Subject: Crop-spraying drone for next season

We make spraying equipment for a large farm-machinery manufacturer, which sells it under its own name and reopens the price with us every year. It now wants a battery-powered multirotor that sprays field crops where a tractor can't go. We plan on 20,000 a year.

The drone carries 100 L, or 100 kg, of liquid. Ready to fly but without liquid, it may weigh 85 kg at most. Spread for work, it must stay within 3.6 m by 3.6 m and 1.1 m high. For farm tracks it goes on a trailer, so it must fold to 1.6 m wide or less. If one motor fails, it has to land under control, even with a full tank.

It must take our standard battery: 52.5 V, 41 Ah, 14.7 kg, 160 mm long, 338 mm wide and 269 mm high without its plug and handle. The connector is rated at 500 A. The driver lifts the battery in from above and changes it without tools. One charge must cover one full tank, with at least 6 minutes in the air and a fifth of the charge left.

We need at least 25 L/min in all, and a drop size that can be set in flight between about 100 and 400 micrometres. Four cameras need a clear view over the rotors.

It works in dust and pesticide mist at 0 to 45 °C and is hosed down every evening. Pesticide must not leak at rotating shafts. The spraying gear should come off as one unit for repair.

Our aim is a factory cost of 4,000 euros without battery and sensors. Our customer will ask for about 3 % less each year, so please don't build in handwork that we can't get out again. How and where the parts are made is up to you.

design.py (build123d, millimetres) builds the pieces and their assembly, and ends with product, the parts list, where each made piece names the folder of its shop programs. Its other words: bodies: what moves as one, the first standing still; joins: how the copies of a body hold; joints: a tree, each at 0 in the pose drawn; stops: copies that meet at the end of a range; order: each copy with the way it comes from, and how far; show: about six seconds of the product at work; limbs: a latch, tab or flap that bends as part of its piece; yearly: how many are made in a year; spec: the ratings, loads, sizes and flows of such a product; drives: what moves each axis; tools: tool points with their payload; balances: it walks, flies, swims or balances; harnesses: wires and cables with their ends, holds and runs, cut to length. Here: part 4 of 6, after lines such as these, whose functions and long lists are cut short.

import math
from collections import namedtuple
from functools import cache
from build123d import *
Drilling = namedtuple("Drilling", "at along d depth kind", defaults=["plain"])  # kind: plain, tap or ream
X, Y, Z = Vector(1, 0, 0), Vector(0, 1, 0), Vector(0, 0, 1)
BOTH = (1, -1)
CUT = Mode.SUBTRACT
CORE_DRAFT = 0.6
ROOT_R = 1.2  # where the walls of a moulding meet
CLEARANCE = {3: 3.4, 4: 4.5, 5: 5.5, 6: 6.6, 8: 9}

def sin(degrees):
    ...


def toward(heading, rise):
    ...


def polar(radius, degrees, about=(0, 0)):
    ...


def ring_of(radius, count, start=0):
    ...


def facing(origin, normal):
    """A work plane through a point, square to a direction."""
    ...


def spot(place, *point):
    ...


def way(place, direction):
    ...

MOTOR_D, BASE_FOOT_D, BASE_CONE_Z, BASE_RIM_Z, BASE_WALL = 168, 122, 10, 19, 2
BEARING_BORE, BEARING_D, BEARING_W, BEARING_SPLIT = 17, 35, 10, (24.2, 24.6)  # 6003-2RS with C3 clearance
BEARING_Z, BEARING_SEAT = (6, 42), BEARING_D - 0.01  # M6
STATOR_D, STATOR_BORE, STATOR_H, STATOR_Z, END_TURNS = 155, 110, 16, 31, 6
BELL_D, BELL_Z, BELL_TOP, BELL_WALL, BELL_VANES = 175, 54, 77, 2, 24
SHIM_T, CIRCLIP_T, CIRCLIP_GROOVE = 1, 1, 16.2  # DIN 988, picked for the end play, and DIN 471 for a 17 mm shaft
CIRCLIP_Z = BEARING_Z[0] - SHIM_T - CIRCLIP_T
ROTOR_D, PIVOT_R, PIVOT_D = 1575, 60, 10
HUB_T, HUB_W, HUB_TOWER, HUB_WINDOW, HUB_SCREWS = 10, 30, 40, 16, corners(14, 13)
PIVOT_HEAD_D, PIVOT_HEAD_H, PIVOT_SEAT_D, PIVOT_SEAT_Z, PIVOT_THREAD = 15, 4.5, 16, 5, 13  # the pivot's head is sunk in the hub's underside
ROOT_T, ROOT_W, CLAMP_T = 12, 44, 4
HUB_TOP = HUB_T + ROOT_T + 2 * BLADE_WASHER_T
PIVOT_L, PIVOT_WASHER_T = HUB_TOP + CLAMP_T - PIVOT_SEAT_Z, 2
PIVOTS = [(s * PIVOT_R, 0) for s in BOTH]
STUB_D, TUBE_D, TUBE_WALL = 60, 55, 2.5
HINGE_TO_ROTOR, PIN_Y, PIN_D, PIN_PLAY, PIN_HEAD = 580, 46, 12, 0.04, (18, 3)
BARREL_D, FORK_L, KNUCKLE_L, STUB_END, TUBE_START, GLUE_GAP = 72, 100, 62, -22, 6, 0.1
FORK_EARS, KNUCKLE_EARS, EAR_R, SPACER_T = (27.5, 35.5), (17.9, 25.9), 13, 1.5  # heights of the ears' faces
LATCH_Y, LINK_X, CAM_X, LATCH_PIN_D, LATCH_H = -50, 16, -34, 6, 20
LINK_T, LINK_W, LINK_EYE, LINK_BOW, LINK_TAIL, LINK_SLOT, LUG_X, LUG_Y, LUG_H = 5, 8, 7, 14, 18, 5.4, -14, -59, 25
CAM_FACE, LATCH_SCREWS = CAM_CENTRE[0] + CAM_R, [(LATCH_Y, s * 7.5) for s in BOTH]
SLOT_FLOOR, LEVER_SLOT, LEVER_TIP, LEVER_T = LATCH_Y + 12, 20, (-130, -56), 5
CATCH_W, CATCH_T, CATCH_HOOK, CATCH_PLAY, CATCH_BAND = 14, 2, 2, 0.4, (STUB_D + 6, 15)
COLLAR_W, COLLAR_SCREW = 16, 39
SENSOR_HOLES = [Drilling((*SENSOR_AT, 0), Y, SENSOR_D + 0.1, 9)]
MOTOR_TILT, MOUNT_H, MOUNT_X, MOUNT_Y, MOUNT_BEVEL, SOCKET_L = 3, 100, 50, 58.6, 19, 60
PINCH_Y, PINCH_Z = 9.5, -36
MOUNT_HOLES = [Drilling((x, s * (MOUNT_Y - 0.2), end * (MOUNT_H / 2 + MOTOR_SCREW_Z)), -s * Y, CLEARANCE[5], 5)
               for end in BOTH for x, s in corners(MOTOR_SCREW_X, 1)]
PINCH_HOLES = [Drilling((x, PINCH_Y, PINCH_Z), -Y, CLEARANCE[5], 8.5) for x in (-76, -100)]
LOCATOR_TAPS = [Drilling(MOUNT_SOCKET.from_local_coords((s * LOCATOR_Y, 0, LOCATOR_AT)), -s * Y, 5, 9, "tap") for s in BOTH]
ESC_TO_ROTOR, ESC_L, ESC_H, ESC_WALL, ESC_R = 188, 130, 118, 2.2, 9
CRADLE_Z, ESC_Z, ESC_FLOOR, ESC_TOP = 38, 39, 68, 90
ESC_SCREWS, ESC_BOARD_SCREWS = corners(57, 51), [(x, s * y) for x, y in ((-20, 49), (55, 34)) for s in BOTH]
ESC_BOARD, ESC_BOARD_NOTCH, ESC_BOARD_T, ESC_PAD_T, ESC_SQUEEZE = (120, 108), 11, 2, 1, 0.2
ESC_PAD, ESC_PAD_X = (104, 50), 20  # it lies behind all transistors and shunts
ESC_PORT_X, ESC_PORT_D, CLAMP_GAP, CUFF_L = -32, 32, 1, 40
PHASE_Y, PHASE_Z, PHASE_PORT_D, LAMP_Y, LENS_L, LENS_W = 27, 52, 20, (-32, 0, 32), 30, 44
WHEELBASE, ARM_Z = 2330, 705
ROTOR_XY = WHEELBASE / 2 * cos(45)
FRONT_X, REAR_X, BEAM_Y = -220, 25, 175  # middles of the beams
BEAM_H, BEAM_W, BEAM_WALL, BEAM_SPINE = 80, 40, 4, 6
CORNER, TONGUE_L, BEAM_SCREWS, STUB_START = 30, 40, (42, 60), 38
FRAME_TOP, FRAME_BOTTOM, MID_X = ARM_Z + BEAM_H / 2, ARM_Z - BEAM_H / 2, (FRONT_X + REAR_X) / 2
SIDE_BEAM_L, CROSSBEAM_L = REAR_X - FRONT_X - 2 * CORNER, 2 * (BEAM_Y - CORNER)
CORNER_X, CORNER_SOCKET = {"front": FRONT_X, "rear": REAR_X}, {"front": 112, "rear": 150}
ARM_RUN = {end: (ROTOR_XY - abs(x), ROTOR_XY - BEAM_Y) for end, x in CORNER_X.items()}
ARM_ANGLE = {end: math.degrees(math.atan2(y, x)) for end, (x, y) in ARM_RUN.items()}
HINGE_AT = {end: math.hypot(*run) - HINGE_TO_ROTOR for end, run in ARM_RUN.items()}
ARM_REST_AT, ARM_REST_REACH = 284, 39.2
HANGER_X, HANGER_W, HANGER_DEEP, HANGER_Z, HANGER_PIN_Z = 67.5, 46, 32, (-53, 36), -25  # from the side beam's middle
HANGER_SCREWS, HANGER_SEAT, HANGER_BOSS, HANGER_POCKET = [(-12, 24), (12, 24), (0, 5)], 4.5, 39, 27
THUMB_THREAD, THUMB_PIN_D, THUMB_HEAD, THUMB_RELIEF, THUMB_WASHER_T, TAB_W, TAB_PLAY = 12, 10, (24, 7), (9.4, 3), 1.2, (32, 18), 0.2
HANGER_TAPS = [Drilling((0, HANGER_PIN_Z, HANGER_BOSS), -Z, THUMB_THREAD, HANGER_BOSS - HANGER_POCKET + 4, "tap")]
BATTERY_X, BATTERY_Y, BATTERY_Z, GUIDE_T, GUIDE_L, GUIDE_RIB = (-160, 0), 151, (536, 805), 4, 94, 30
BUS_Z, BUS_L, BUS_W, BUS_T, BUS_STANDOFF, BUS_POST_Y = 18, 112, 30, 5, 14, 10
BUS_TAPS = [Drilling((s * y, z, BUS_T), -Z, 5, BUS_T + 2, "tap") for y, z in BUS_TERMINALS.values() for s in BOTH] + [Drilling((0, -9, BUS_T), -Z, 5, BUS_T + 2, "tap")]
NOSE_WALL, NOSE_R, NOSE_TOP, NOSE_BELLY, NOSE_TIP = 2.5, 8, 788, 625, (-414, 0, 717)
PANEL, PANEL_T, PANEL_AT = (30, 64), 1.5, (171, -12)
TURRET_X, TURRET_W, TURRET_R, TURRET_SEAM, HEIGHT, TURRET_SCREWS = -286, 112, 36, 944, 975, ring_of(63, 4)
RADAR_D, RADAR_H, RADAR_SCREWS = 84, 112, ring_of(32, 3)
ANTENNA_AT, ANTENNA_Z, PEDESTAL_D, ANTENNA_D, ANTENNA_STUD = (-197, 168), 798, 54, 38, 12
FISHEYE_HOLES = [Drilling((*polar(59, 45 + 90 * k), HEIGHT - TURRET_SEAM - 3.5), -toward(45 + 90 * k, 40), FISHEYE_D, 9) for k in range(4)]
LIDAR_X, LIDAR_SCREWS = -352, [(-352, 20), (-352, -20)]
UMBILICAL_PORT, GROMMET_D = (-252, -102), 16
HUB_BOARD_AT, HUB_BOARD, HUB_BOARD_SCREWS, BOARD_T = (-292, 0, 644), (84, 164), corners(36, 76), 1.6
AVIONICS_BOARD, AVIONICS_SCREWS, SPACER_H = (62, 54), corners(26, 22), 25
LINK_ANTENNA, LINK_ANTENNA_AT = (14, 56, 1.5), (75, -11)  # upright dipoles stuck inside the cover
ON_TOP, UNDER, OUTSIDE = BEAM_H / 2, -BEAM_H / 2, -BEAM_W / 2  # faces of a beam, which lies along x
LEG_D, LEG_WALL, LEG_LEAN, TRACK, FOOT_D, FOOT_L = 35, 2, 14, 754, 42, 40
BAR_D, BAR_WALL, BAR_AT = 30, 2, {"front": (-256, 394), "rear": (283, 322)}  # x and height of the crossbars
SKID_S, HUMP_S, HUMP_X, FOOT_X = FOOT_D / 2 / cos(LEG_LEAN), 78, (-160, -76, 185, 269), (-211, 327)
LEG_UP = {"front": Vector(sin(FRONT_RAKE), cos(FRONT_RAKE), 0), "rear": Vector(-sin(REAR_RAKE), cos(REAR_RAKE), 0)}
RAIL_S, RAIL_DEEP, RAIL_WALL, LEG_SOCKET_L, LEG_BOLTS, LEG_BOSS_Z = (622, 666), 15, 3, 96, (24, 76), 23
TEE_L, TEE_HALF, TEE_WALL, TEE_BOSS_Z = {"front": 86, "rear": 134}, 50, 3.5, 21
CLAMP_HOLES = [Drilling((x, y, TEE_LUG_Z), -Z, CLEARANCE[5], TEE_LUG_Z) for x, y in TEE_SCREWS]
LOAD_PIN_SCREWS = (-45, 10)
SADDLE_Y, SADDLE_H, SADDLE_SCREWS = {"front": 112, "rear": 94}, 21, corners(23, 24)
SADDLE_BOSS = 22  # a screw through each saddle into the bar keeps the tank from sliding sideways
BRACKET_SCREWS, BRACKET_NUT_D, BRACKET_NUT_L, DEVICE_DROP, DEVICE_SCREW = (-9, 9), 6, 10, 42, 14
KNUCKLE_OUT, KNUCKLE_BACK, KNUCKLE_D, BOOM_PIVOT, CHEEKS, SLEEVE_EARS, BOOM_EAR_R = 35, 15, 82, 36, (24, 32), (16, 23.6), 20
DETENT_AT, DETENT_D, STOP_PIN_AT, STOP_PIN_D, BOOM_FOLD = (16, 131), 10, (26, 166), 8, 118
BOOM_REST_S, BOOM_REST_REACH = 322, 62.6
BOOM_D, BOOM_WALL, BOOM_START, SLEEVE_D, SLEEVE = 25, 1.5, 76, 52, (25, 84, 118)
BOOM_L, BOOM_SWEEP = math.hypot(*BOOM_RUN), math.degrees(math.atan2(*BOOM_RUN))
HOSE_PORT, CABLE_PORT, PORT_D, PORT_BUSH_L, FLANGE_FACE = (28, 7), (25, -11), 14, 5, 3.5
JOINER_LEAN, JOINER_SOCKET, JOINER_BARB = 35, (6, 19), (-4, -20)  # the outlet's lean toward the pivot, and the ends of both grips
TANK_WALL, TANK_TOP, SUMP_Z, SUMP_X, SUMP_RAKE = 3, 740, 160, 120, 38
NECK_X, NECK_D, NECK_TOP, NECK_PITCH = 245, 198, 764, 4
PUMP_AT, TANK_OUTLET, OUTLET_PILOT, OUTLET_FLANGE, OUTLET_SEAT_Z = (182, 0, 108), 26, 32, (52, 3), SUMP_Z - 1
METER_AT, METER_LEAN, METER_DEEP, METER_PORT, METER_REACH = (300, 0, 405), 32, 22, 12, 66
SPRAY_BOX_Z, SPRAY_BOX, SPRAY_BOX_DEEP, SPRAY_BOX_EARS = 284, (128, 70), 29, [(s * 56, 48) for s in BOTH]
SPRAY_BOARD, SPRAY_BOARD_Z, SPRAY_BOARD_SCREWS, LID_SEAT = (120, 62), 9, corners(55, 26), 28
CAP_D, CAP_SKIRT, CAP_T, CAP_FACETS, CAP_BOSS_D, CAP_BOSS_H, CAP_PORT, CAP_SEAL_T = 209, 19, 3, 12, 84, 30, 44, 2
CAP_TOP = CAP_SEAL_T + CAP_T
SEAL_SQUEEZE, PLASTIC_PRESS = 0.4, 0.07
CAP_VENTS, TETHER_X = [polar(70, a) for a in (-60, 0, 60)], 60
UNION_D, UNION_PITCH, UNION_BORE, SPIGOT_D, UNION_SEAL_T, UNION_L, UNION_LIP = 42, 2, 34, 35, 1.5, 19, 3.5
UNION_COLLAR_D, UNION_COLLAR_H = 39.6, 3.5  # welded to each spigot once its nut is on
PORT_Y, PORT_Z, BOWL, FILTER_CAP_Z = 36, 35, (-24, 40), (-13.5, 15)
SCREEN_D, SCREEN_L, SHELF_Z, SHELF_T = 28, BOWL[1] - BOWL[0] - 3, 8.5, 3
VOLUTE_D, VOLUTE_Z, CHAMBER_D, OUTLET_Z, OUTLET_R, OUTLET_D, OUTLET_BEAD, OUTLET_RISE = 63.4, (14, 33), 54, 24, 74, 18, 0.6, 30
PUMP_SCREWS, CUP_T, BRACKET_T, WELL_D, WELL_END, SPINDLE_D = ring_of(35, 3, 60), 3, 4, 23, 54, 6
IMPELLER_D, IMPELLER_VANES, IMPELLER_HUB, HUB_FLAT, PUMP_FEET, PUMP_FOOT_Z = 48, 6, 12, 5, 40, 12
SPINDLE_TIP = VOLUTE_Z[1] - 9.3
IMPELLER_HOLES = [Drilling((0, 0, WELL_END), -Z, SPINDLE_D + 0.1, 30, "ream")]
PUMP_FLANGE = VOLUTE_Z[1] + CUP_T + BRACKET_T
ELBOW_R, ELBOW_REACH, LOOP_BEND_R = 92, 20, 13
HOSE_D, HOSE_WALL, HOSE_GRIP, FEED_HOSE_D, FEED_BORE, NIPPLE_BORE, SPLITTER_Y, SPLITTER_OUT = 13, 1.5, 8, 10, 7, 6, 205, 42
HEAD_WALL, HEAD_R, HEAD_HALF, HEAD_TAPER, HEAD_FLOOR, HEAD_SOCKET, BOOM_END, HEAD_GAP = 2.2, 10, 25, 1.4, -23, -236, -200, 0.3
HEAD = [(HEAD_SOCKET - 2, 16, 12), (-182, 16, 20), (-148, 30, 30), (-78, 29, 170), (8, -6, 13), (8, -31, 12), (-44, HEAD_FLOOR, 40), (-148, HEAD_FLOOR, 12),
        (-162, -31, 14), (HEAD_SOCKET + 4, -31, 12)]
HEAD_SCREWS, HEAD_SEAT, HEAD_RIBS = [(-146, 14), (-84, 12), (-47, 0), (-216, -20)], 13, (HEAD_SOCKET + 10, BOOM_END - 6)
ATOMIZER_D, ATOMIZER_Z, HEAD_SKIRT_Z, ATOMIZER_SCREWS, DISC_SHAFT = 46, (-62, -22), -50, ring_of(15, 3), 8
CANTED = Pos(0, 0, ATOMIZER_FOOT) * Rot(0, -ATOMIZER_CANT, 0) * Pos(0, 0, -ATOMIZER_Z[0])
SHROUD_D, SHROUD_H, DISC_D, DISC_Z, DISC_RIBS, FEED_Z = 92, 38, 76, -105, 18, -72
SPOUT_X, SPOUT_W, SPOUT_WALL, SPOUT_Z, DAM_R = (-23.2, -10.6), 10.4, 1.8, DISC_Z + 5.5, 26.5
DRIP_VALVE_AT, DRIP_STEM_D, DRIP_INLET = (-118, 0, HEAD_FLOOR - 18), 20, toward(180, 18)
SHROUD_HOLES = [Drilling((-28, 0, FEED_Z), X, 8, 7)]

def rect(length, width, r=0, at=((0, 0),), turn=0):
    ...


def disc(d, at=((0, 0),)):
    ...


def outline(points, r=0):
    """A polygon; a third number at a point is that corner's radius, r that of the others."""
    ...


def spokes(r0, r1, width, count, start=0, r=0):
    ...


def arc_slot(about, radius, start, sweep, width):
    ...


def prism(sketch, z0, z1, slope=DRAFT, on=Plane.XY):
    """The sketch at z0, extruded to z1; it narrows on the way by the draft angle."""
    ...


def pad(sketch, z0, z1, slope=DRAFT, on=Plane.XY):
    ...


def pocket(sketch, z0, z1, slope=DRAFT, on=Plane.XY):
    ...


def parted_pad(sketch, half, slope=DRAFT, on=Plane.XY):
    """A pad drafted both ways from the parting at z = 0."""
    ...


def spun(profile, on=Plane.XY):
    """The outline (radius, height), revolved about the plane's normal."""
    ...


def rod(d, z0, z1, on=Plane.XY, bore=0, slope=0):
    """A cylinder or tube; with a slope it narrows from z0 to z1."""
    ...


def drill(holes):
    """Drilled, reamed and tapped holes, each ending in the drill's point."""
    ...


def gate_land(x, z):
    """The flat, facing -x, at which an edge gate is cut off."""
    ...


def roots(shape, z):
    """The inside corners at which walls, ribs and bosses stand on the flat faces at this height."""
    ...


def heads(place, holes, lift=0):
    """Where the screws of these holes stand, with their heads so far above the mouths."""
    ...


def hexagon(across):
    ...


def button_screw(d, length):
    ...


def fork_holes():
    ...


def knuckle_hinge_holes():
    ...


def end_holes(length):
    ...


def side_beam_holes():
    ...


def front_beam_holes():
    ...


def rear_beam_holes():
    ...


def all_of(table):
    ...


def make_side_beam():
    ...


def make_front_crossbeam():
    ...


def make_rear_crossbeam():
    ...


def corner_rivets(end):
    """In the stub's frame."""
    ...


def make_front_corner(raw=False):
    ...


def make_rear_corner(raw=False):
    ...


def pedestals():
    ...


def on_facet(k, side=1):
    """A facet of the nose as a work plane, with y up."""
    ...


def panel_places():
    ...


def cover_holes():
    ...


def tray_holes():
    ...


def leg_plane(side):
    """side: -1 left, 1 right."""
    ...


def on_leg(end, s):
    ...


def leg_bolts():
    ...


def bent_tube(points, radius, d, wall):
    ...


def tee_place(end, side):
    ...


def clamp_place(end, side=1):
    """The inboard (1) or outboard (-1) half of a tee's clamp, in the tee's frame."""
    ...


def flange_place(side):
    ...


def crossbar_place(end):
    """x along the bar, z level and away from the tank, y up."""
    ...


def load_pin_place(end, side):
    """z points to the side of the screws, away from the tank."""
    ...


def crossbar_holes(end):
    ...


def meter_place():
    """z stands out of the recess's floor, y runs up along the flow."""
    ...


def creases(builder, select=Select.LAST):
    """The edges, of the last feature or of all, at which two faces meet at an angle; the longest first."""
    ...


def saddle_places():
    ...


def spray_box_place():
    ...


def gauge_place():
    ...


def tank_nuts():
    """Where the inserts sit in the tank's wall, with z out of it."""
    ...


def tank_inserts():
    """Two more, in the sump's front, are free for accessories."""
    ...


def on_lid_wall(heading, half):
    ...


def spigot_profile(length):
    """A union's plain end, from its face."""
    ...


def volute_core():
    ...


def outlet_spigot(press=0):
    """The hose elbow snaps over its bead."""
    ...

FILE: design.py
def make_pump_volute():
    (front, back), r, on = VOLUTE_Z, CHAMBER_D / 2, Plane.XY.offset(OUTLET_Z)
    with BuildPart() as part:
        add(spun(spigot_profile(front + 1)))
        add(spun([(0, front - 6), (SPIGOT_D / 2 - 0.2, front - 6), (SPIGOT_D / 2 + 1.4, front + 1), (0, front + 1)]))
        add(spun([(0, front), (VOLUTE_D / 2 - 2, front, 3), (VOLUTE_D / 2, OUTLET_Z), (VOLUTE_D / 2 - 0.2, back), (0, back)]))
        parted_pad(disc(9.5, PUMP_SCREWS), back - OUTLET_Z, 1, on)
        add([outlet_spigot(), gate_land(PUMP_SCREWS[1][0] - 9.5 / 2, OUTLET_Z)])
        # Inlet, chamber and the rebate of the O-ring
        add(spun([(0, 0), (15, 0), (14.7, front + 3), (r - 0.3, front + 3), (r, back - 1.6), (r + 2.5, back - 1.6), (r + 2.5, back), (0, back)]), mode=CUT)
        add(volute_core()[0], mode=CUT)
        # A spider in the inlet backs the spindle against the impeller's thrust
        pad(spokes(0, 16, 2.4, 3, 60), front + 3, front - 6, 1)
        for end in (front - 6, SPINDLE_TIP):
            add(rod(4.6, front + 3, end, slope=1))
        for end in (0, back):
            pocket(disc(CLEARANCE[4], PUMP_SCREWS), OUTLET_Z, end, -CORE_DRAFT)
    return part.part


def spindle_flat():
    return prism(rect(2, 6, at=[(SPINDLE_D / 2 + 0.2, 0)]), WELL_END, WELL_END + 7, 0)


def make_pump_cup():
    """Shuts the wet side off from the motor; the magnets drive through its well."""
    z, r, seat = VOLUTE_Z[1], WELL_D / 2, (SPINDLE_D - PLASTIC_PRESS) / 2
    with BuildPart() as part:
        add(spun([(r + 0.3, z), (VOLUTE_D / 2, z), (VOLUTE_D / 2, z + CUP_T), (r + 1.9, z + CUP_T), (r + 1.6, WELL_END + 2), (5.5, WELL_END + 2),
                  (5.3, WELL_END + 9), (0, WELL_END + 9), (0, WELL_END + 7), (seat, WELL_END + 7), (seat, WELL_END), (r, WELL_END)]))
        add(spindle_flat())
        pad(disc(9.5, PUMP_SCREWS), z, z + CUP_T, 0)
        pocket(disc(CLEARANCE[4], PUMP_SCREWS), z, z + CUP_T, 0)
    return part.part


def hub_flat(z):
    """The flat by which the magnet turns the impeller."""
    return prism(rect(2, 9, at=[(HUB_FLAT + 1, 0)]), z, z + 16, -CORE_DRAFT)


def make_impeller(raw=False):
    back, r = VOLUTE_Z[1] - 1, IMPELLER_D / 2
    with BuildPart() as part:
        add(spun([(0, back - 6), (5, back - 6), (7, back - 2.2), (r, back - 2.2), (r, back), (7.5, back), (7.4, back + 6), (IMPELLER_HUB / 2, back + 6),
                  (IMPELLER_HUB / 2 - 0.16, WELL_END - 0.3), (0, WELL_END - 0.3)]))
        add(hub_flat(back + 6), mode=CUT)
        for k in range(IMPELLER_VANES):
            pad(Rot(0, 0, 360 * k / IMPELLER_VANES) * arc_slot((0, 11), 14.5, -45, 82, 2.2), back - 2, VOLUTE_Z[0] + 4, 1)
        fillet([edge for edge in roots(part.part, back - 2.2) if edge.length > 6], ROOT_R)
        for end in (back - 7, WELL_END):
            pocket(disc(SPINDLE_D - 0.8), back, end, -CORE_DRAFT)
        if not raw:
            drill(IMPELLER_HOLES)
    return part.part


def make_impeller_magnet():
    with BuildPart() as part:
        add(rod(WELL_D - 2, 0, 15))
        add(rod(IMPELLER_HUB - PLASTIC_PRESS, 0, 15, slope=CORE_DRAFT) - hub_flat(0), mode=CUT)
    return part.part


def make_pump_spindle():
    front = SPINDLE_TIP + 2
    with BuildPart() as part:
        add(rod(SPINDLE_D, front, WELL_END + 7))
        add(rod(SPINDLE_D + 3, SPINDLE_TIP, front))
        add(spindle_flat(), mode=CUT)
    return part.part


def make_pump_motor():
    z = PUMP_FLANGE
    with BuildPart() as part:
        add(spun([(22, z), (30, z), (30, z + 6), (27, z + 8), (27, z + 47), (32, z + 48), (32, z + 56), (28, z + 57), (26, z + 63), (0, z + 63),
                  (0, z + 52), (4.02, z + 52), (4.02, z + 28), (22, z + 28)]))
        pad(spokes(26, 40, 10, 3, 60, 4.5), z, z + 6, 0)
        pad(disc(6, ring_of(25, 6)), z + 56, z + 65, 0)
        pocket(disc(4, PUMP_SCREWS), z, z + 6, 0)
    return part.part


def make_pump_rotor():
    """The motor's shaft with the outer magnet cup."""
    z = PUMP_FLANGE
    with BuildPart() as part:
        add(spun([(WELL_D / 2 + 2.5, z), (21, z), (21, z + 27.8), (4, z + 27.8), (4, z + 51.8), (0, z + 51.8), (0, z + 24), (WELL_D / 2 + 2.5, z + 24)]))
    return part.part


def pump_bracket_holes():
    return [Drilling((s * PUMP_FEET, SUMP_Z - PUMP_AT[2] - 4.3, PUMP_FOOT_Z), Y, CLEARANCE[5], 6) for s in BOTH]


def make_pump_bracket(raw=False):
    """Lies between cup and motor; y is up, and its shelf is screwed under the sump."""
    top = SUMP_Z - PUMP_AT[2] - 0.3
    with BuildPart() as part:
        pad(outline([(-PUMP_FEET - 8, top), (-40, -26, 10), (0, -42, 30), (40, -26, 10), (PUMP_FEET + 8, top)]), 0, BRACKET_T, CORE_DRAFT)
        pad(rect(2 * PUMP_FEET + 15, 4, at=[(0, top - 2)]), 0, PUMP_FOOT_Z + 8, CORE_DRAFT)
        pad(rect(2.6, 12, at=[(s * 26, top - 8) for s in BOTH]), 1, PUMP_FOOT_Z + 4, 1)
        pocket(disc(44), 0, BRACKET_T, -2)
        pocket(disc(CLEARANCE[4], ring_of(35, 3, 90)), 0, BRACKET_T, 0)
        if not raw:
            drill(pump_bracket_holes())
    return part.part


def make_hose_elbow():
    """On the pump's outlet, in the pump's frame; its hose nut points to the middle."""
    on, down = Plane((0, 0, OUTLET_Z), x_dir=Y, z_dir=X), facing((ELBOW_R, 0, OUTLET_Z), -Z)
    with BuildPart() as part:
        add(spun([(0, OUTLET_R - 12), (11.5, OUTLET_R - 12), (11.5, OUTLET_R + 2), (9.5, OUTLET_R + 3), (9.5, ELBOW_R + 9.5, 7), (0, ELBOW_R + 9.5)], on))
        pad(hexagon(17), 0, ELBOW_REACH, 0, down)
        pad(rect(3, 34, 1), ELBOW_REACH - 5, ELBOW_REACH, 0, down)
        add([outlet_spigot(PLASTIC_PRESS), rod(11, 0, ELBOW_R + 5, on), rod(9, 0, ELBOW_REACH, down),
             rod(HOSE_D, ELBOW_REACH - HOSE_GRIP, ELBOW_REACH, down)], mode=CUT)
    return part.part


def make_hose_splitter():
    """Y coupling; its spare branch, for the orchard heads, is plugged. x runs outboard, and its clip, on the -z side, sits on the rear tee's socket."""
    with BuildPart() as part:
        add(spun([(0, -30), (9, -30), (9, -10), (13, -10), (13, 10), (10, 10), (10, 32, 6), (0, 32)], Plane.YZ))
        pad(spokes(12, 14.5, 2, 18), -9, 9, 0, Plane.YZ)
        branches = [Plane((22, 0, 0), x_dir=Z, z_dir=toward(s * 45, 0)) for s in BOTH]
        for on in branches:
            add(rod(15, 0, 18, on))
            pad(hexagon(17), 14, 30, 0, on)
            pad(rect(3, 36, 1), 19, 29, 0, on)
        clip = Plane((0, 0, -SPLITTER_OUT), x_dir=Y, z_dir=X)
        pad(rect(12, 10, at=[(-20, 0)]), 0, -24, 0)
        add(rod(BAR_D + 2 * TEE_WALL + 5, -26, -14, clip))
        add([rod(BAR_D + 2 * TEE_WALL, -30, 0, clip), rod(9, -30, 22, Plane.YZ), *(rod(7.5, 0, 30, on) for on in branches)], mode=CUT)
        add([rod(HOSE_D, -30, HOSE_GRIP - 30, Plane.YZ), *(rod(HOSE_D, 30 - HOSE_GRIP, 30, on) for on in branches)], mode=CUT)
        pocket(rect(30, 36, at=[(-20, 0)]), -SPLITTER_OUT, -70, 0)
    return part.part


def pump_place(side):
    return Plane(Vector(PUMP_AT) + Y * side * (PORT_Y + UNION_SEAL_T), x_dir=toward(0, OUTLET_RISE), z_dir=side * Y).location


def splitter_place(side):
    x, z = BAR_AT["rear"]
    return Plane((x + SPLITTER_OUT, side * SPLITTER_Y, z), x_dir=side * Y, z_dir=X).location


def splitter_branch(side, up):
    """z runs out of the branch."""
    return splitter_place(side) * facing((22, 0, 0), toward(45 * side * up, 0)).location


def hose(points, radius, d=HOSE_D):
    """Corrugated hose, drawn smooth"""
    return bent_tube(points, radius, d, HOSE_WALL)


def make_pump_hose(side):
    """From a pump's elbow up the tank's recess to the flow meter."""
    elbow = spot(pump_place(side), ELBOW_R, 0, OUTLET_Z - ELBOW_REACH + HOSE_GRIP)
    meter = lambda y: spot(meter_place(), side * METER_PORT, y, 0)
    return hose([elbow, (elbow.X, side * METER_PORT, elbow.Z), meter(-METER_REACH - 30), meter(HOSE_GRIP - METER_REACH)], 27)


def make_meter_hose(side):
    """From the flow meter over and down to a splitter."""
    meter = lambda y: spot(meter_place(), side * METER_PORT, y, 0)
    splitter = lambda x: spot(splitter_place(side), x, 0, 0)
    top = meter(METER_REACH + 66)
    return hose([meter(METER_REACH - HOSE_GRIP), top, top + Vector(42, side * 70, -8), top + Vector(24, side * 80, -100), splitter(-112), splitter(HOSE_GRIP - 30)], 36)


def loop_path(side):
    """From a splitter round the leg onto the joiner in the boom's knuckle."""
    branch = lambda z: spot(splitter_branch(side, -1), 0, 0, z)
    port = lambda z: spot(joiner_place(side), 0, 0, z)
    low = branch(56)
    return [branch(30 - HOSE_GRIP), low, low + Vector(30, side * 2, 18), port(-38) + Vector(24, 0, -4), port(-38), port(JOINER_BARB[0])]


def make_loop_hose(side):
    return hose(loop_path(side), LOOP_BEND_R)


def make_hose_sleeve(side):
    """Braid that keeps the loop hose from chafing on the leg's clamp."""
    before, *bends, end = loop_path(side)[2:]
    return bent_tube([(before + bends[0]) / 2, *bends, end + (bends[-1] - end).normalized() * 13], LOOP_BEND_R, HOSE_D + 2.2, 1)


def joiner_place(side):
    """z points outboard and x aft."""
    return Plane(spot(flange_place(side), -side * HOSE_PORT[0], HOSE_PORT[1], 0), x_dir=X, z_dir=side * Y).location


def joiner_outlet():
    return facing((0, 0, FLANGE_FACE + 2), toward(180, 90 - JOINER_LEAN))

def make_hose_joiner():
    """Snaps into the knuckle's flange: a barbed tail for the loop hose, and a push-in socket for the boom's hose. The barbs are left off"""
    (root, tip), (floor, mouth), r, tail, outlet = JOINER_BARB, JOINER_SOCKET, PORT_D / 2 - 0.05, HOSE_D / 2 - HOSE_WALL, joiner_outlet()
    with BuildPart() as part:
        add(rod(15, -4, mouth, outlet))
        split(bisect_by=Plane.XY.offset(FLANGE_FACE + 1))
        add(spun([(0, tip), (tail - 0.6, tip), (tail, tip + 2), (tail, root), (r - 0.5, root), (r + 0.55, -1.6), (r + 0.55, -1.1), (r, -1.1), (r, FLANGE_FACE),
                  (r + 3.5, FLANGE_FACE), (r + 3.5, FLANGE_FACE + 2), (0, FLANGE_FACE + 2)]))
        add([rod(FEED_BORE + 0.5, tip, outlet.origin.Z + 2), rod(FEED_BORE, 0, mouth, outlet), rod(FEED_HOSE_D, floor, mouth, outlet)], mode=CUT)
    return part.part


def make_feed_hose():
    """From the anti-drip valve to the shroud, in the head's frame."""
    valve = lambda reach: Vector(DRIP_VALVE_AT) + toward(0, -25) * reach
    return hose([valve(22 - HOSE_GRIP), valve(30), spot(CANTED, -50, 0, FEED_Z), spot(CANTED, -29, 0, FEED_Z)], 22, FEED_HOSE_D)


def make_feed_nipple():
    """The barbs under the hose are left off"""
    with BuildPart() as part:
        add(rod(FEED_HOSE_D - 2 * HOSE_WALL, -38, -29, bore=NIPPLE_BORE))
        add(rod(8 + PLASTIC_PRESS, -29, -19, bore=NIPPLE_BORE))
        add(rod(11, -29, -27.2, bore=NIPPLE_BORE))
        add(rod(9.2, -23.1, -20.5, bore=NIPPLE_BORE, slope=15))
    return part.part


# ---------------------------------------------------------------- spray heads


@cache
def head_skin(inset=0):
    """The half on the +y side, with the round cap over the motor. With an inset it is the room inside."""
    r, flank = ATOMIZER_D / 2 + HEAD_WALL - inset, toward(90 + HEAD_TAPER, 0)
    with BuildSketch() as side:
        add(outline(HEAD))
        if inset:
            offset(amount=-inset)
    with BuildPart() as part:
        pad(side.sketch, 0, -HEAD_HALF - 2, 2, Plane.XZ)
        split(bisect_by=facing(Y * HEAD_HALF - flank * inset, flank), keep=Keep.BOTTOM)
        fillet(part.faces().sort_by(Axis.Y)[-1].edges(), HEAD_R - inset)
        foot = HEAD_SKIRT_Z - 2 * inset
        add(CANTED * spun([(0, foot - 3), (r + 1, foot + 0.4), (r + 1, -11 - inset, 12 - inset), (0, -9 - inset)]))
        split(bisect_by=Plane.XZ, keep=Keep.BOTTOM)
        if not inset:
            fillet([edge for edge in creases(part, Select.ALL) if edge.center().Y > HEAD_GAP and edge.center().Z > foot + 20], 3)
    return part.part


def head_room(bosses=()):
    """The hollow of a shell, with the seats of boom, motor and valve, and the slot for the hose."""
    with BuildPart() as part:
        add(head_skin(HEAD_WALL))
        pocket(rect(1.5, 80, at=[(x, 0) for x in HEAD_RIBS]), 0, -HEAD_HALF, -CORE_DRAFT, Plane.XZ)
        if bosses:
            pocket(disc(9.4, bosses), 1, -30, -1, Plane.XZ)
        fillet([edge for edge in creases(part, Select.ALL) if edge.center().Y > HEAD_GAP and edge.center().X < -34], ROOT_R)
        add(CANTED * spun([(0, HEAD_SKIRT_Z - 9), (30, HEAD_SKIRT_Z - 9), (30, HEAD_SKIRT_Z + 14), (0, HEAD_SKIRT_Z + 8)]), mode=CUT)
        add(rod(BOOM_D, HEAD_SOCKET - 8, BOOM_END - 2, Plane.YZ))
        add(CANTED * rod(ATOMIZER_D, HEAD_SKIRT_Z - 5, ATOMIZER_Z[1]))
        add(rod(DRIP_STEM_D, -30, -10, facing((DRIP_VALVE_AT[0], 0, 0), Z)))
        pad(rect(44, 15, 7, [(-160, 0)]), -36, -10, 0)
    return part.part


@cache
def head_wall():
    with BuildPart() as part:
        add(head_skin())
        split(bisect_by=facing(Y * HEAD_GAP, Y))
        add(head_room(HEAD_SCREWS), mode=CUT)
    return part.part


def head_shell(pilot):
    """The half on the +y side."""
    bosses, on = [(x, -z) for x, z in HEAD_SCREWS], Plane((0, 0, 0), x_dir=X, z_dir=Y)
    with BuildPart() as part:
        add(head_wall())
        pocket(disc(2.2 if pilot else 3.1, bosses), 0, HEAD_SEAT + 1, -CORE_DRAFT, on)
        pocket(disc(6, bosses), HEAD_SEAT, 30, -1, on)
    return part.part


def make_head_shell_a():
    return head_shell(pilot=False)


def make_head_shell_b():
    with BuildPart() as part:
        mirror(head_shell(pilot=True), Plane.XZ)
    return part.part


def make_atomizer_motor():
    low, high = ATOMIZER_Z
    with BuildPart() as part:
        add(spun([(DISC_SHAFT / 2 + 0.02, low), (ATOMIZER_D / 2, low), (ATOMIZER_D / 2, high, 2), (0, high), (0, high - 6), (DISC_SHAFT / 2 + 0.02, high - 6)]))
        add(rod(14, high, high + 9))
        pocket(disc(3, ATOMIZER_SCREWS), low, low + 7, 0)
    return part.part


def d_shaft(play=0):
    return disc(DISC_SHAFT + play) - rect(4, 10, at=[(5 + play / 2, 0)])


def make_atomizer_shaft():
    with BuildPart() as part:
        add(rod(DISC_SHAFT, DISC_Z + 16, ATOMIZER_Z[1] - 6.2))
        pad(d_shaft(), DISC_Z + 3, DISC_Z + 16, 0)
        pocket(disc(4), DISC_Z + 3, DISC_Z + 13, 0)
    return part.part


def make_atomizer_collar():
    with BuildPart() as part:
        add(spun([(ATOMIZER_D / 2 + 0.05, ATOMIZER_Z[0]), (ATOMIZER_D / 2 + 4.2, ATOMIZER_Z[0]), (ATOMIZER_D / 2 + 4, HEAD_SKIRT_Z, 1),
                  (ATOMIZER_D / 2 + 0.25, HEAD_SKIRT_Z)]))
    return part.part


def make_atomizer_shroud(raw=False):
    top, r = ATOMIZER_Z[0], SHROUD_D / 2
    with BuildPart() as part:
        add(spun([(6, top), (26.5, top), (27.2, top - 17.5, 2), (r - 6, top - 21, 8), (r, top - SHROUD_H), (r - 2.5, top - SHROUD_H), (r - 7.8, top - 23, 5.6),
                  (24.2, top - 19.4, 4.5), (23.5, top - 3), (6, top - 3)]))
        # A spout takes the nipple's jet, and leads it down into the disc's well
        (outer, inner), middle = SPOUT_X, [(sum(SPOUT_X) / 2, 0)]
        pad(rect(inner - outer + 2 * SPOUT_WALL, SPOUT_W + 2 * SPOUT_WALL, SPOUT_WALL + 0.5, middle), top - 2, SPOUT_Z, CORE_DRAFT)
        pocket(rect(inner - outer, SPOUT_W, 0.5, middle), top - 3, SPOUT_Z, -CORE_DRAFT)
        pocket(disc(CLEARANCE[3], ATOMIZER_SCREWS), top, top - 4, 0)
        if not raw:
            drill(SHROUD_HOLES)
    return part.part


def make_atomizer_disc():
    """The liquid spreads round the well and spills evenly over its dam; radial channels throw it at a ring of teeth, which breaks it up a second time."""
    r, face = DISC_D / 2, DISC_Z + 2.2
    with BuildPart() as part:
        add(spun([(2.25, DISC_Z), (r, DISC_Z), (r, face), (7, face), (6.5, DISC_Z + 15), (2.25, DISC_Z + 15)]))
        add(spun([(DAM_R, face), (DAM_R + 2, face), (DAM_R + 1.8, face + 3.5), (DAM_R + 0.5, face + 3.5)]))
        pad(spokes(DAM_R + 1, r - 4.5, 1.4, DISC_RIBS), face, face + 6, 1)
        pad(spokes(r - 3, r - 0.5, 1.8, 2 * DISC_RIBS, 5), face, face + 6, 1)
        pocket(d_shaft(0.06), DISC_Z + 3, DISC_Z + 16, -CORE_DRAFT)
    return part.part


def make_drip_valve():
    """Its diaphragm is left out"""
    with BuildPart() as part:
        add(spun([(0, -8), (11, -8), (12, 10), (12, 17.5), (DRIP_STEM_D / 2, 17.5), (DRIP_STEM_D / 2, 21), (12, 21), (12, 24), (0, 24)]))
        ports = [facing((0, 0, 0), DRIP_INLET), facing((0, 0, 0), toward(0, -25))]
        add([rod(14, 0, 22, on) for on in ports])
        add([rod(d, z, 22, on) for on in ports for d, z in ((FEED_BORE, -2), (FEED_HOSE_D, 22 - HOSE_GRIP))], mode=CUT)
    return part.part


def arm_pins(n):
    """The motors' CAN bus, and the latch sensor with its own fused supply."""
    return ["CAN_H", "CAN_L", "GND", f"VLATCH{n}", "GND", f"LATCH{n}"]


def side_pins(hand):
    """Supply and CAN of the pump and of the atomizer, and the rear load pin."""
    return [f"VPUMP_{hand}", "GND", "AUX_H", "AUX_L", "GND", f"VDISC_{hand}", "AUX_H", "AUX_L", "+3V3", "GND", f"R{hand}_P", f"R{hand}_N"]


# ---------------------------------------------------------------- where the copies stand

SIDES = (-1, 1)
ARMS = [(end, side) for end in ("front", "rear") for side in SIDES]
SIDE_NAMES = ("left", "right")
ARM_NAMES = [f"{end} {SIDE_NAMES[side > 0]}" for end, side in ARMS]
MOTOR_NAMES = [f"{arm} {level}" for arm in ARM_NAMES for level in ("upper", "lower")]
ROTOR_HEADINGS = (138, 103, 143, 96, 147, 115, 50, 58)
ROTOR_HANDS = ("CW", "CCW", "CCW", "CW", "CCW", "CW", "CW", "CCW")
FLIP = Rot(180, 0, 0)


def arm_place(end, side):
    """At the rotors' axis, level, with x pointing out along the arm."""
    (run, across), ahead = ARM_RUN[end], -1 if end == "front" else 1
    return Plane((ahead * ROTOR_XY, side * ROTOR_XY, ARM_Z), x_dir=(ahead * run, side * across, 0), z_dir=Z).location


def rotor_place(motor, heading):
    aim = way(motor.inverse(), toward(heading, 0))
    return motor * Rot(0, 0, math.degrees(math.atan2(aim.Y, aim.X)))


def each(places, *steps):
    return [place * step for place in places for step in steps]


def lifted(z, places=((0, 0),), flip=False):
    return [Pos(x, y, z) * (FLIP if flip else Pos()) for x, y in places]


def screwed(places, holes, lift=0):
    return [head for place in places for head in heads(place, holes, lift)]


def in_cheeks(radius, angle, height):
    """Above and below each boom's hinge, with z pointing away from its middle."""
    return [boom * Pos(*polar(radius, -side * angle)) * turn * Pos(0, 0, height) for boom, side in zip(BOOMS, SIDES) for turn in (Pos(), FLIP)]


CORNERS = [Plane((CORNER_X[end], side * BEAM_Y, ARM_Z), x_dir=ahead * X, z_dir=-ahead * side * Z).location
           for (end, side), ahead in zip(ARMS, (1, 1, -1, -1))]
STUBS = [place * Rot(0, 0, 180 + ARM_ANGLE[end]) for place, (end, _) in zip(CORNERS, ARMS)]
HINGES = [place * Pos(HINGE_AT[end], 0, 0) for place, (end, _) in zip(STUBS, ARMS)]
HINGE_PINS = [Pos(spot(hinge, 0, PIN_Y, 0)) for hinge in HINGES]
CATCHES = each(HINGES, Pos(LEVER_TIP[0] - CATCH_PLAY - CATCH_T, 0, 0) * Rot(0, 90, 0))
ARM_TIPS = [arm_place(*arm) for arm in ARMS]
TUBES = [tip * Rot(90 + 90 * side, 0, 0) for tip, (_, side) in zip(ARM_TIPS, ARMS)]
CONTROLLERS = each(TUBES, Pos(-ESC_TO_ROTOR, 0, 0) * Rot(-90, 0, 0))
CONTROLLER_BOARDS = each(CONTROLLERS, *lifted(ESC_FLOOR - ESC_PAD_T, flip=True))
COLLARS = each(HINGES, *(Pos(KNUCKLE_L + COLLAR_W / 2, 0, 0) * Rot(a, 0, 0) for a in (90, -90)))
MOUNTS = each(ARM_TIPS, Pos(0, 0, MOUNT_X * sin(MOTOR_TILT)) * Rot(0, -MOTOR_TILT, 0))
MOTORS = each(MOUNTS, Pos(0, 0, MOUNT_H / 2), FLIP * Pos(0, 0, MOUNT_H / 2))
ROTORS = [rotor_place(*pair) for pair in zip(MOTORS, ROTOR_HEADINGS)]
HUBS = each(ROTORS, Pos(0, 0, BELL_TOP))
BLADES = [[hub * Rot(0, 0, a) * Pos(PIVOT_R, 0, (HUB_T + HUB_TOP) / 2) * Rot(180 * (m % 2), 0, 0) for a in (0, 180)] for m, hub in enumerate(HUBS)]
SIDE_BEAMS = [Pos(MID_X, side * BEAM_Y, ARM_Z) * Rot(0, 0, 90 + 90 * side) for side in SIDES]
FRONT_BEAM, REAR_BEAM = Pos(FRONT_X, 0, ARM_Z) * Rot(0, 0, -90), Pos(REAR_X, 0, ARM_Z) * Rot(0, 0, 90)
BUS_BARS = each([FRONT_BEAM * Pos(0, BEAM_W / 2 - BUS_STANDOFF, 0) * Rot(90, 0, 0)], *(Rot(0, 0, a) * Pos(0, BUS_Z, 0) for a in (0, 180)))
HANGERS = each(SIDE_BEAMS, *(Pos(s * HANGER_X, OUTSIDE, 0) * Rot(90, 0, 0) for s in BOTH))
TURRET, TURRET_CAP, RADIO = Pos(TURRET_X, 0, NOSE_TOP), Pos(TURRET_X, 0, TURRET_SEAM), Pos(FRONT_X - 4, 0, FRAME_TOP)
HUB_BOARD_PLACE = Pos(*HUB_BOARD_AT)
AVIONICS_PLACE = HUB_BOARD_PLACE * Pos(0, 0, BOARD_T + SPACER_H)
LEGS = [leg_plane(side) for side in SIDES]
TEES = [tee_place(*arm) for arm in ARMS]
LOAD_PINS = [load_pin_place(*arm) for arm in ARMS]
CROSSBARS = [crossbar_place(end) for end in BAR_AT]
FLANGES = [flange_place(side) for side in SIDES]
JOINERS = [joiner_place(side) for side in SIDES]
BOOMS = [Plane(spot(flange, 0, 0, BOOM_PIVOT), x_dir=toward(side * (90 - BOOM_SWEEP), 0), z_dir=Z).location for flange, side in zip(FLANGES, SIDES)]
SPRAY_HEADS = each(BOOMS, Pos(BOOM_L, 0, 0))
ATOMIZERS = each(SPRAY_HEADS, CANTED)
FILTER, PUMPS = Pos(*PUMP_AT), [pump_place(side) for side in SIDES]
UNIONS = PUMPS + [FILTER * Pos(0, 0, PORT_Z) * FLIP]
FILTER_CAP = FILTER * facing((BOWL[1] + UNION_SEAL_T - 0.2, 0, 0), X).location
CAP = Pos(NECK_X, 0, NECK_TOP) * Rot(0, 0, 90)
SPRAY_BOARD_PLACE = spray_box_place() * Pos(0, 0, SPRAY_BOARD_Z)
ALONG_X = Plane.YZ.location
ESC_END = (ESC_L / 2, 0, ESC_Z)

PLACES = {
    "Side beam": SIDE_BEAMS,
    "Front crossbeam": [FRONT_BEAM],
    "Rear crossbeam": [REAR_BEAM],
    "Front corner": CORNERS[:2],
    "Rear corner": CORNERS[2:],
    "Beam screw": screwed(SIDE_BEAMS, end_holes(SIDE_BEAM_L)) + screwed([FRONT_BEAM, REAR_BEAM], end_holes(CROSSBEAM_L)),
    "Front stub": STUBS[:2],
    "Rear stub": STUBS[2:],
    "Corner rivet": [head for stub, (end, _) in zip(STUBS, ARMS) for head in heads(stub, corner_rivets(end))],
    "Cable seal": each(STUBS, Pos(STUB_START + 10, 0, 0) * ALONG_X),
    "Arm rest": [Plane(spot(stub, ARM_REST_AT, 0, 0), x_dir=way(stub, X).cross(Z), z_dir=way(stub, -X)).location for stub in STUBS[2:]],
    "Hinge fork": HINGES,
    "Fork rivet": screwed(HINGES, fork_holes()["rivets"]),
    "Hinge knuckle": HINGES,
    "Knuckle rivet": screwed(HINGES, knuckle_hinge_holes()["rivets"]),
    "Hinge pin": HINGE_PINS,
    "Hinge washer": each(HINGE_PINS, *lifted(-FORK_EARS[1], flip=True)),
    "Hinge screw": each(HINGE_PINS, *lifted(-FORK_EARS[1] - 1.6, flip=True)),
    "Hinge spacer": each(HINGES, *(turn * Pos(0, s * PIN_Y, KNUCKLE_EARS[1] + 0.05) for turn, s in ((Pos(), 1), (FLIP, -1)))),
    "Latch link": each(HINGES, Pos((LINK_X + CAM_X) / 2, LATCH_Y, -LINK_T / 2)),
    "Latch lever": HINGES,
    "Latch screw": each([hinge * ALONG_X for hinge in HINGES], *lifted(CAM_FACE + 3.5, LATCH_SCREWS, flip=True)),
    "Latch nut": each([hinge * ALONG_X for hinge in HINGES], *lifted(LUG_X, LATCH_SCREWS, flip=True)),
    "Link pin": each(HINGES, Pos(LINK_X, LATCH_Y, -LATCH_H / 2)),
    "Lever pin": each(HINGES, Pos(CAM_X, LATCH_Y, -LATCH_H / 2)),
    "Latch sensor": screwed(HINGES, SENSOR_HOLES),
    "Safety catch": CATCHES,
    "Arm tube": each(TUBES, Pos(TUBE_START - HINGE_TO_ROTOR, 0, 0)),
    "Arm seal": each(CONTROLLERS, Pos(ESC_PORT_X - 80, 0, 0) * ALONG_X),
    "Arm collar": COLLARS,
    "Collar screw": each(COLLARS, Pos(0, COLLAR_SCREW, 11)),
    "Motor mount left": MOUNTS[::2],
    "Motor mount right": MOUNTS[1::2],
    "Pinch screw": [mount * facing((hole.at[0], -side * PINCH_Y, PINCH_Z), -side * Y).location for mount, (_, side) in zip(MOUNTS, ARMS) for hole in PINCH_HOLES],
    "Locating screw": screwed(MOUNTS, LOCATOR_TAPS),
    "Motor screw": screwed(MOUNTS, MOUNT_HOLES),
    "Motor base": MOTORS,
    "Winding guard": each(MOTORS, *lifted(BASE_RIM_Z)),
    "Stator": each(MOTORS, *lifted(STATOR_Z)),
    "Bearing outer ring": each(MOTORS, *(Pos(0, 0, z) for z in BEARING_Z)),
    "Bearing inner ring": each(MOTORS, *(Pos(0, 0, z) for z in BEARING_Z)),
    "Bearing spacer": each(MOTORS, *lifted(BEARING_Z[0] + BEARING_W)),
    "Rotor bell": ROTORS,
    "Rotor yoke": ROTORS,
    "Magnet ring": each(ROTORS, *lifted(STATOR_Z)),
    "Motor shaft": ROTORS,
    "Shaft shim": each(ROTORS, *lifted(CIRCLIP_Z + CIRCLIP_T)),
    "Circlip": each(ROTORS, *lifted(CIRCLIP_Z)),
    "Propeller hub": HUBS,
    "Blade clamp": each(HUBS, *lifted(HUB_TOP)),
    "Hub screw": each(HUBS, *lifted(HUB_TOP + CLAMP_T, HUB_SCREWS)),
    "Blade screw": each(HUBS, *lifted(PIVOT_SEAT_Z, PIVOTS, flip=True)),
    "Blade washer": each(HUBS, *lifted(HUB_T, PIVOTS), *lifted(HUB_TOP, PIVOTS, flip=True)),
    "Pivot washer": each(HUBS, *lifted(HUB_TOP + CLAMP_T, PIVOTS)),
    "Blade nut": each(HUBS, *lifted(HUB_TOP + CLAMP_T + PIVOT_WASHER_T, PIVOTS)),
    **{f"{name} {hand}": [place for pair, h in zip(BLADES, ROTOR_HANDS) for place in pair if h == hand]
       for name in ("Blade", "Blade core") for hand in ("CW", "CCW")},
    "Controller housing": CONTROLLERS,
    "Controller cradle": CONTROLLERS,
    "Port grommet": each(CONTROLLERS, Pos(ESC_PORT_X, 0, TUBE_D / 2)),
    "Controller clamp": each(CONTROLLERS, FLIP),
    "Controller gasket": each(CONTROLLERS, *lifted(CRADLE_Z - ESC_SQUEEZE / 2)),
    "Controller screw": each(CONTROLLERS, *lifted(-CLAMP_GAP - 8, ESC_SCREWS, flip=True)),
    "Controller board": CONTROLLER_BOARDS,
    "Controller board screw": each(CONTROLLER_BOARDS, *lifted(ESC_BOARD_T, ESC_BOARD_SCREWS)),
    "Thermal pad": each(CONTROLLERS, Pos(ESC_PAD_X, 0, ESC_FLOOR - ESC_PAD_T - ESC_SQUEEZE) * Rot(0, 0, 90)),
    "Phase grommet": each(CONTROLLERS, *(Pos(*ESC_END) * Rot(0, 89, 0) * Pos(ESC_Z - PHASE_Z, s * PHASE_Y, 0) for s in BOTH)),
    **{f"{colour} lens": each(places, Rot(0, 0, 180) * Pos(*ESC_END) * Rot(0, 89, 0) * Pos(-24, 0, 0))
       for colour, places in (("Red", CONTROLLERS[:2]), ("Green", CONTROLLERS[2:]))},
    "Hanger": HANGERS,
    "Hanger screw": screwed(SIDE_BEAMS, side_beam_holes()["hangers"], HANGER_SEAT),
    "Thumb screw": screwed(HANGERS, HANGER_TAPS, THUMB_WASHER_T),
    "Thumb washer": screwed(HANGERS, HANGER_TAPS),
    "Thumb clip": each(HANGERS, Pos(0, HANGER_PIN_Z, 0) * ALONG_X),
    "Battery guide": SIDE_BEAMS,
    "Guide screw": screwed(SIDE_BEAMS, side_beam_holes()["guides"], GUIDE_T),
    "Battery catch": [Pos()],
    "Catch screw": heads(REAR_BEAM, rear_beam_holes()["catch"], GUIDE_T),
    "Battery": [Pos()],
    "Battery socket": [FRONT_BEAM],
    "Socket screw": heads(FRONT_BEAM, front_beam_holes()["socket"]),
    "Bus bar": BUS_BARS,
    "Bus screw": each(BUS_BARS, *lifted(BUS_T, [(s * BUS_POST_Y, 0) for s in BOTH])),
    "Terminal screw": screwed(BUS_BARS, BUS_TAPS, 1.5),
    "Nose tray": [Pos()],
    "Nose cover": [Pos()],
    "Tray screw": heads(FRONT_BEAM, front_beam_holes()["tray"], 3),
    "Cover screw": heads(FRONT_BEAM, front_beam_holes()["cover"], 3),
    "Nose panel": panel_places(),
    "Panel screw": heads(Pos(), cover_holes(), PANEL_T),
    "Panel nut": each(heads(Pos(), cover_holes(), -NOSE_WALL), FLIP),
    "Front screw": heads(Pos(), tray_holes()),
    "Front nut": each(heads(Pos(), tray_holes(), -NOSE_WALL), FLIP),
    "Nose grommet": lifted(NOSE_BELLY, [UMBILICAL_PORT], flip=True),
    "Turret": [TURRET],
    "Turret cap": [TURRET_CAP],
    "Turret screw": each([TURRET], *lifted(2.5, TURRET_SCREWS)),
    "Fisheye camera": heads(TURRET_CAP, FISHEYE_HOLES),
    "Main radar": [TURRET],
    "Radar screw": each([TURRET], *lifted(-NOSE_WALL, RADAR_SCREWS, flip=True)),
    "RTK antenna": lifted(ANTENNA_Z, pedestals()),
    "Link antenna": [on_facet(4, s) * Pos(-s * LINK_ANTENNA_AT[0], LINK_ANTENNA_AT[1], -NOSE_WALL) * FLIP for s in BOTH],
    "Antenna nut": lifted(ANTENNA_Z - NOSE_WALL, pedestals(), flip=True),
    "Lidar": [Pos(LIDAR_X, 0, NOSE_BELLY)],
    "Lidar screw": lifted(NOSE_BELLY + NOSE_WALL, LIDAR_SCREWS),
    "Radio module": [RADIO],
    "Radio screw": heads(FRONT_BEAM, front_beam_holes()["radio"], 3),
    "Distribution board": [HUB_BOARD_PLACE],
    "Board screw": each([HUB_BOARD_PLACE], *lifted(BOARD_T, HUB_BOARD_SCREWS)),
    "Board spacer": each([HUB_BOARD_PLACE], *lifted(BOARD_T, AVIONICS_SCREWS)),
    "Avionics board": [AVIONICS_PLACE],
    "Spacer screw": each([HUB_BOARD_PLACE], *lifted(0, AVIONICS_SCREWS, flip=True)) + each([AVIONICS_PLACE], *lifted(BOARD_T, AVIONICS_SCREWS)),
    "Leg frame": LEGS,
    "Foot": each(LEGS, *(Pos(x - FOOT_L / 2, SKID_S, 0) * ALONG_X for x in FOOT_X)),
    "Boom rest": [leg * Plane(on_leg("front", BOOM_REST_S), x_dir=side * LEG_UP["front"].cross(Z), z_dir=LEG_UP["front"]).location for leg, side in zip(LEGS, SIDES)],
    "Rail half A": LEGS[:1],
    "Rail half B": each(LEGS[:1], FLIP),
    "Rail half C": LEGS[1:],
    "Rail half D": each(LEGS[1:], FLIP),
    "Leg bolt": each(LEGS, *lifted(LEG_BOSS_Z, leg_bolts())),
    "Leg nut": each(LEGS, *lifted(-LEG_BOSS_Z, leg_bolts(), flip=True)),
    "Front tee": TEES[:2],
    "Rear tee": TEES[2:],
    "Tee cap": each(TEES[:2], clamp_place("front", -1)),
    "Boom knuckle left": [TEES[2]],
    "Boom knuckle right": [TEES[3] * FLIP],
    "Tee screw": screwed([place * clamp_place(end) for place, (end, _) in zip(TEES, ARMS)], CLAMP_HOLES),
    "Front crossbar": CROSSBARS[:1],
    "Rear crossbar": CROSSBARS[1:],
    "Load pin": LOAD_PINS,
    "Load pin screw": each(LOAD_PINS, Pos(LOAD_PIN_SCREWS[0], 0, TEE_BOSS_Z), Pos(LOAD_PIN_SCREWS[1], 0, BAR_D / 2)),
    "Tank saddle": saddle_places(),
    "Saddle screw": each(saddle_places(), *lifted(SADDLE_H + SADDLE_BOSS)),
    "Sensor bracket": CROSSBARS,
    "Bracket nut": [nut for bar, end in zip(CROSSBARS, BAR_AT) for use in ("bracket", "saddles") for nut in heads(bar, crossbar_holes(end)[use], -BRACKET_NUT_L - 0.3)],
    "Bracket screw": each(CROSSBARS, *(Pos(x, 0, BAR_D / 2 + 5) for x in BRACKET_SCREWS)),
    "Spotlight": [CROSSBARS[0] * Pos(0, -DEVICE_DROP, CLAMP_GAP + 3)],
    "Rear radar": [CROSSBARS[1] * Pos(0, -DEVICE_DROP, CLAMP_GAP + 3)],
    "Device screw": each(CROSSBARS, *lifted(CLAMP_GAP, [(s * DEVICE_SCREW, -DEVICE_DROP) for s in BOTH], flip=True)),
    "Tank": [Pos()],
    "Tank outlet": [Pos(PUMP_AT[0], 0, OUTLET_SEAT_Z)],
    "Tank insert": tank_inserts(),
    "Tank screw": each(all_of(tank_nuts()), *lifted(5)),
    "Cable clip": tank_nuts()["clips"],
    "Gauge bush": [gauge_place()],
    "Level gauge": [gauge_place() * Pos(0, 0, 2.5)],
    "Flow meter": [meter_place()],
    "Filler cap": [CAP],
    "Cap seal": each([CAP], *lifted(-SEAL_SQUEEZE)),
    "Cap flap": [CAP * Pos(0, 0, CAP_TOP + CAP_BOSS_H)],
    "Vent valve": each([CAP], *lifted(CAP_TOP, CAP_VENTS)),
    "Spray box": [spray_box_place()],
    "Spray box lid": [spray_box_place()],
    "Plug seal": [on_lid_wall(-90, SPRAY_BOX[1] / 2)],
    "Feed seal": [on_lid_wall(0, SPRAY_BOX[0] / 2)],
    "Spray board": [SPRAY_BOARD_PLACE],
    "Lid screw": each([spray_box_place()], *lifted(LID_SEAT, SPRAY_BOARD_SCREWS)),
    "Filter body": [FILTER],
    "Filter screen": [FILTER * Pos(BOWL[1] - SCREEN_L, 0, 0) * ALONG_X],
    "Filter cap": [FILTER_CAP],
    "Union nut": each(UNIONS, *lifted(UNION_COLLAR_H + UNION_LIP, flip=True)),
    "Union collar": UNIONS,
    "Union seal": each(UNIONS + [FILTER_CAP], *lifted(-UNION_SEAL_T - SEAL_SQUEEZE / 2)),
    "Pump volute": PUMPS,
    "Pump cup": PUMPS,
    "Pump O-ring": each(PUMPS, *lifted(VOLUTE_Z[1] - 0.8)),
    "Pump spindle": PUMPS,
    "Impeller": PUMPS,
    "Impeller magnet": each(PUMPS, *lifted(VOLUTE_Z[1] + 5)),
    "Pump motor": PUMPS,
    "Pump rotor": PUMPS,
    "Pump screw": each(PUMPS, *lifted(2 * OUTLET_Z - VOLUTE_Z[1], PUMP_SCREWS, flip=True)),
    "Pump bracket": [Plane(spot(pump, 0, 0, PUMP_FLANGE - BRACKET_T), x_dir=-side * X, z_dir=side * Y).location for pump, side in zip(PUMPS, SIDES)],
    "Hose elbow": PUMPS,
    "Hose splitter": [splitter_place(side) for side in SIDES],
    "Hose joiner": JOINERS,
    "Cable bush": [flange * Pos(-side * CABLE_PORT[0], CABLE_PORT[1], FLANGE_FACE - PORT_BUSH_L) for flange, side in zip(FLANGES, SIDES)],
    "Hose clip": each(JOINERS, *lifted(JOINER_BARB[0] - 10)),
    "Hose sleeve left": [Pos()],
    "Hose sleeve right": [Pos()],
    "Blanking plug": [splitter_branch(side, 1) * Pos(0, 0, 30 - HOSE_GRIP) for side in SIDES],
    **{f"{name} hose {side}": [Pos()] for name in ("Pump", "Meter", "Loop") for side in SIDE_NAMES},
    "Boom sleeve left": BOOMS[:1],
    "Boom sleeve right": BOOMS[1:],
    "Boom bush": each(BOOMS, Pos(SLEEVE[0] - 1, 0, 0) * ALONG_X),
    "Boom cover": BOOMS,
    "Boom pivot": in_cheeks(0, 0, CHEEKS[1] + 1.8),
    "Boom washer": in_cheeks(0, 0, CHEEKS[1] + 0.2),
    "Boom detent": in_cheeks(*DETENT_AT, SLEEVE_EARS[1]),
    "Boom stop pin": in_cheeks(*STOP_PIN_AT, SLEEVE_EARS[0]),
    "Boom tube": each(BOOMS, Pos(BOOM_START, 0, 0) * ALONG_X),
    "Head shell A": SPRAY_HEADS,
    "Head shell B": SPRAY_HEADS,
    "Head screw": each(SPRAY_HEADS, *(Pos(x, HEAD_SEAT, z) * Rot(-90, 0, 0) for x, z in HEAD_SCREWS)),
    "Drip valve": each(SPRAY_HEADS, Pos(*DRIP_VALVE_AT)),
    "Feed hose": SPRAY_HEADS,
    "Feed nipple": each(ATOMIZERS, Pos(0, 0, FEED_Z) * ALONG_X),
    "Atomizer motor": ATOMIZERS,
    "Atomizer shaft": ATOMIZERS,
    "Atomizer collar": ATOMIZERS,
    "Atomizer shroud": ATOMIZERS,

    "Shroud screw": each(ATOMIZERS, *lifted(ATOMIZER_Z[0] - 3, ATOMIZER_SCREWS, flip=True)),
    "Atomizer disc": ATOMIZERS,
    "Disc screw": each(ATOMIZERS, *lifted(DISC_Z, flip=True)),
}


def copies(name, piece):
    return [place * piece for place in PLACES[name]]


if __name__ == "__main__":
    assembly = Compound(children=[
        *copies("Side beam", make_side_beam()),  # Side beam
        *copies("Front crossbeam", make_front_crossbeam()),  # Front crossbeam
        *copies("Rear crossbeam", make_rear_crossbeam()),  # Rear crossbeam
        *copies("Front corner", make_front_corner()),  # Front corner
        *copies("Rear corner", make_rear_corner()),  # Rear corner
        *copies("Beam screw", button_screw(6, 12)),  # Beam screw
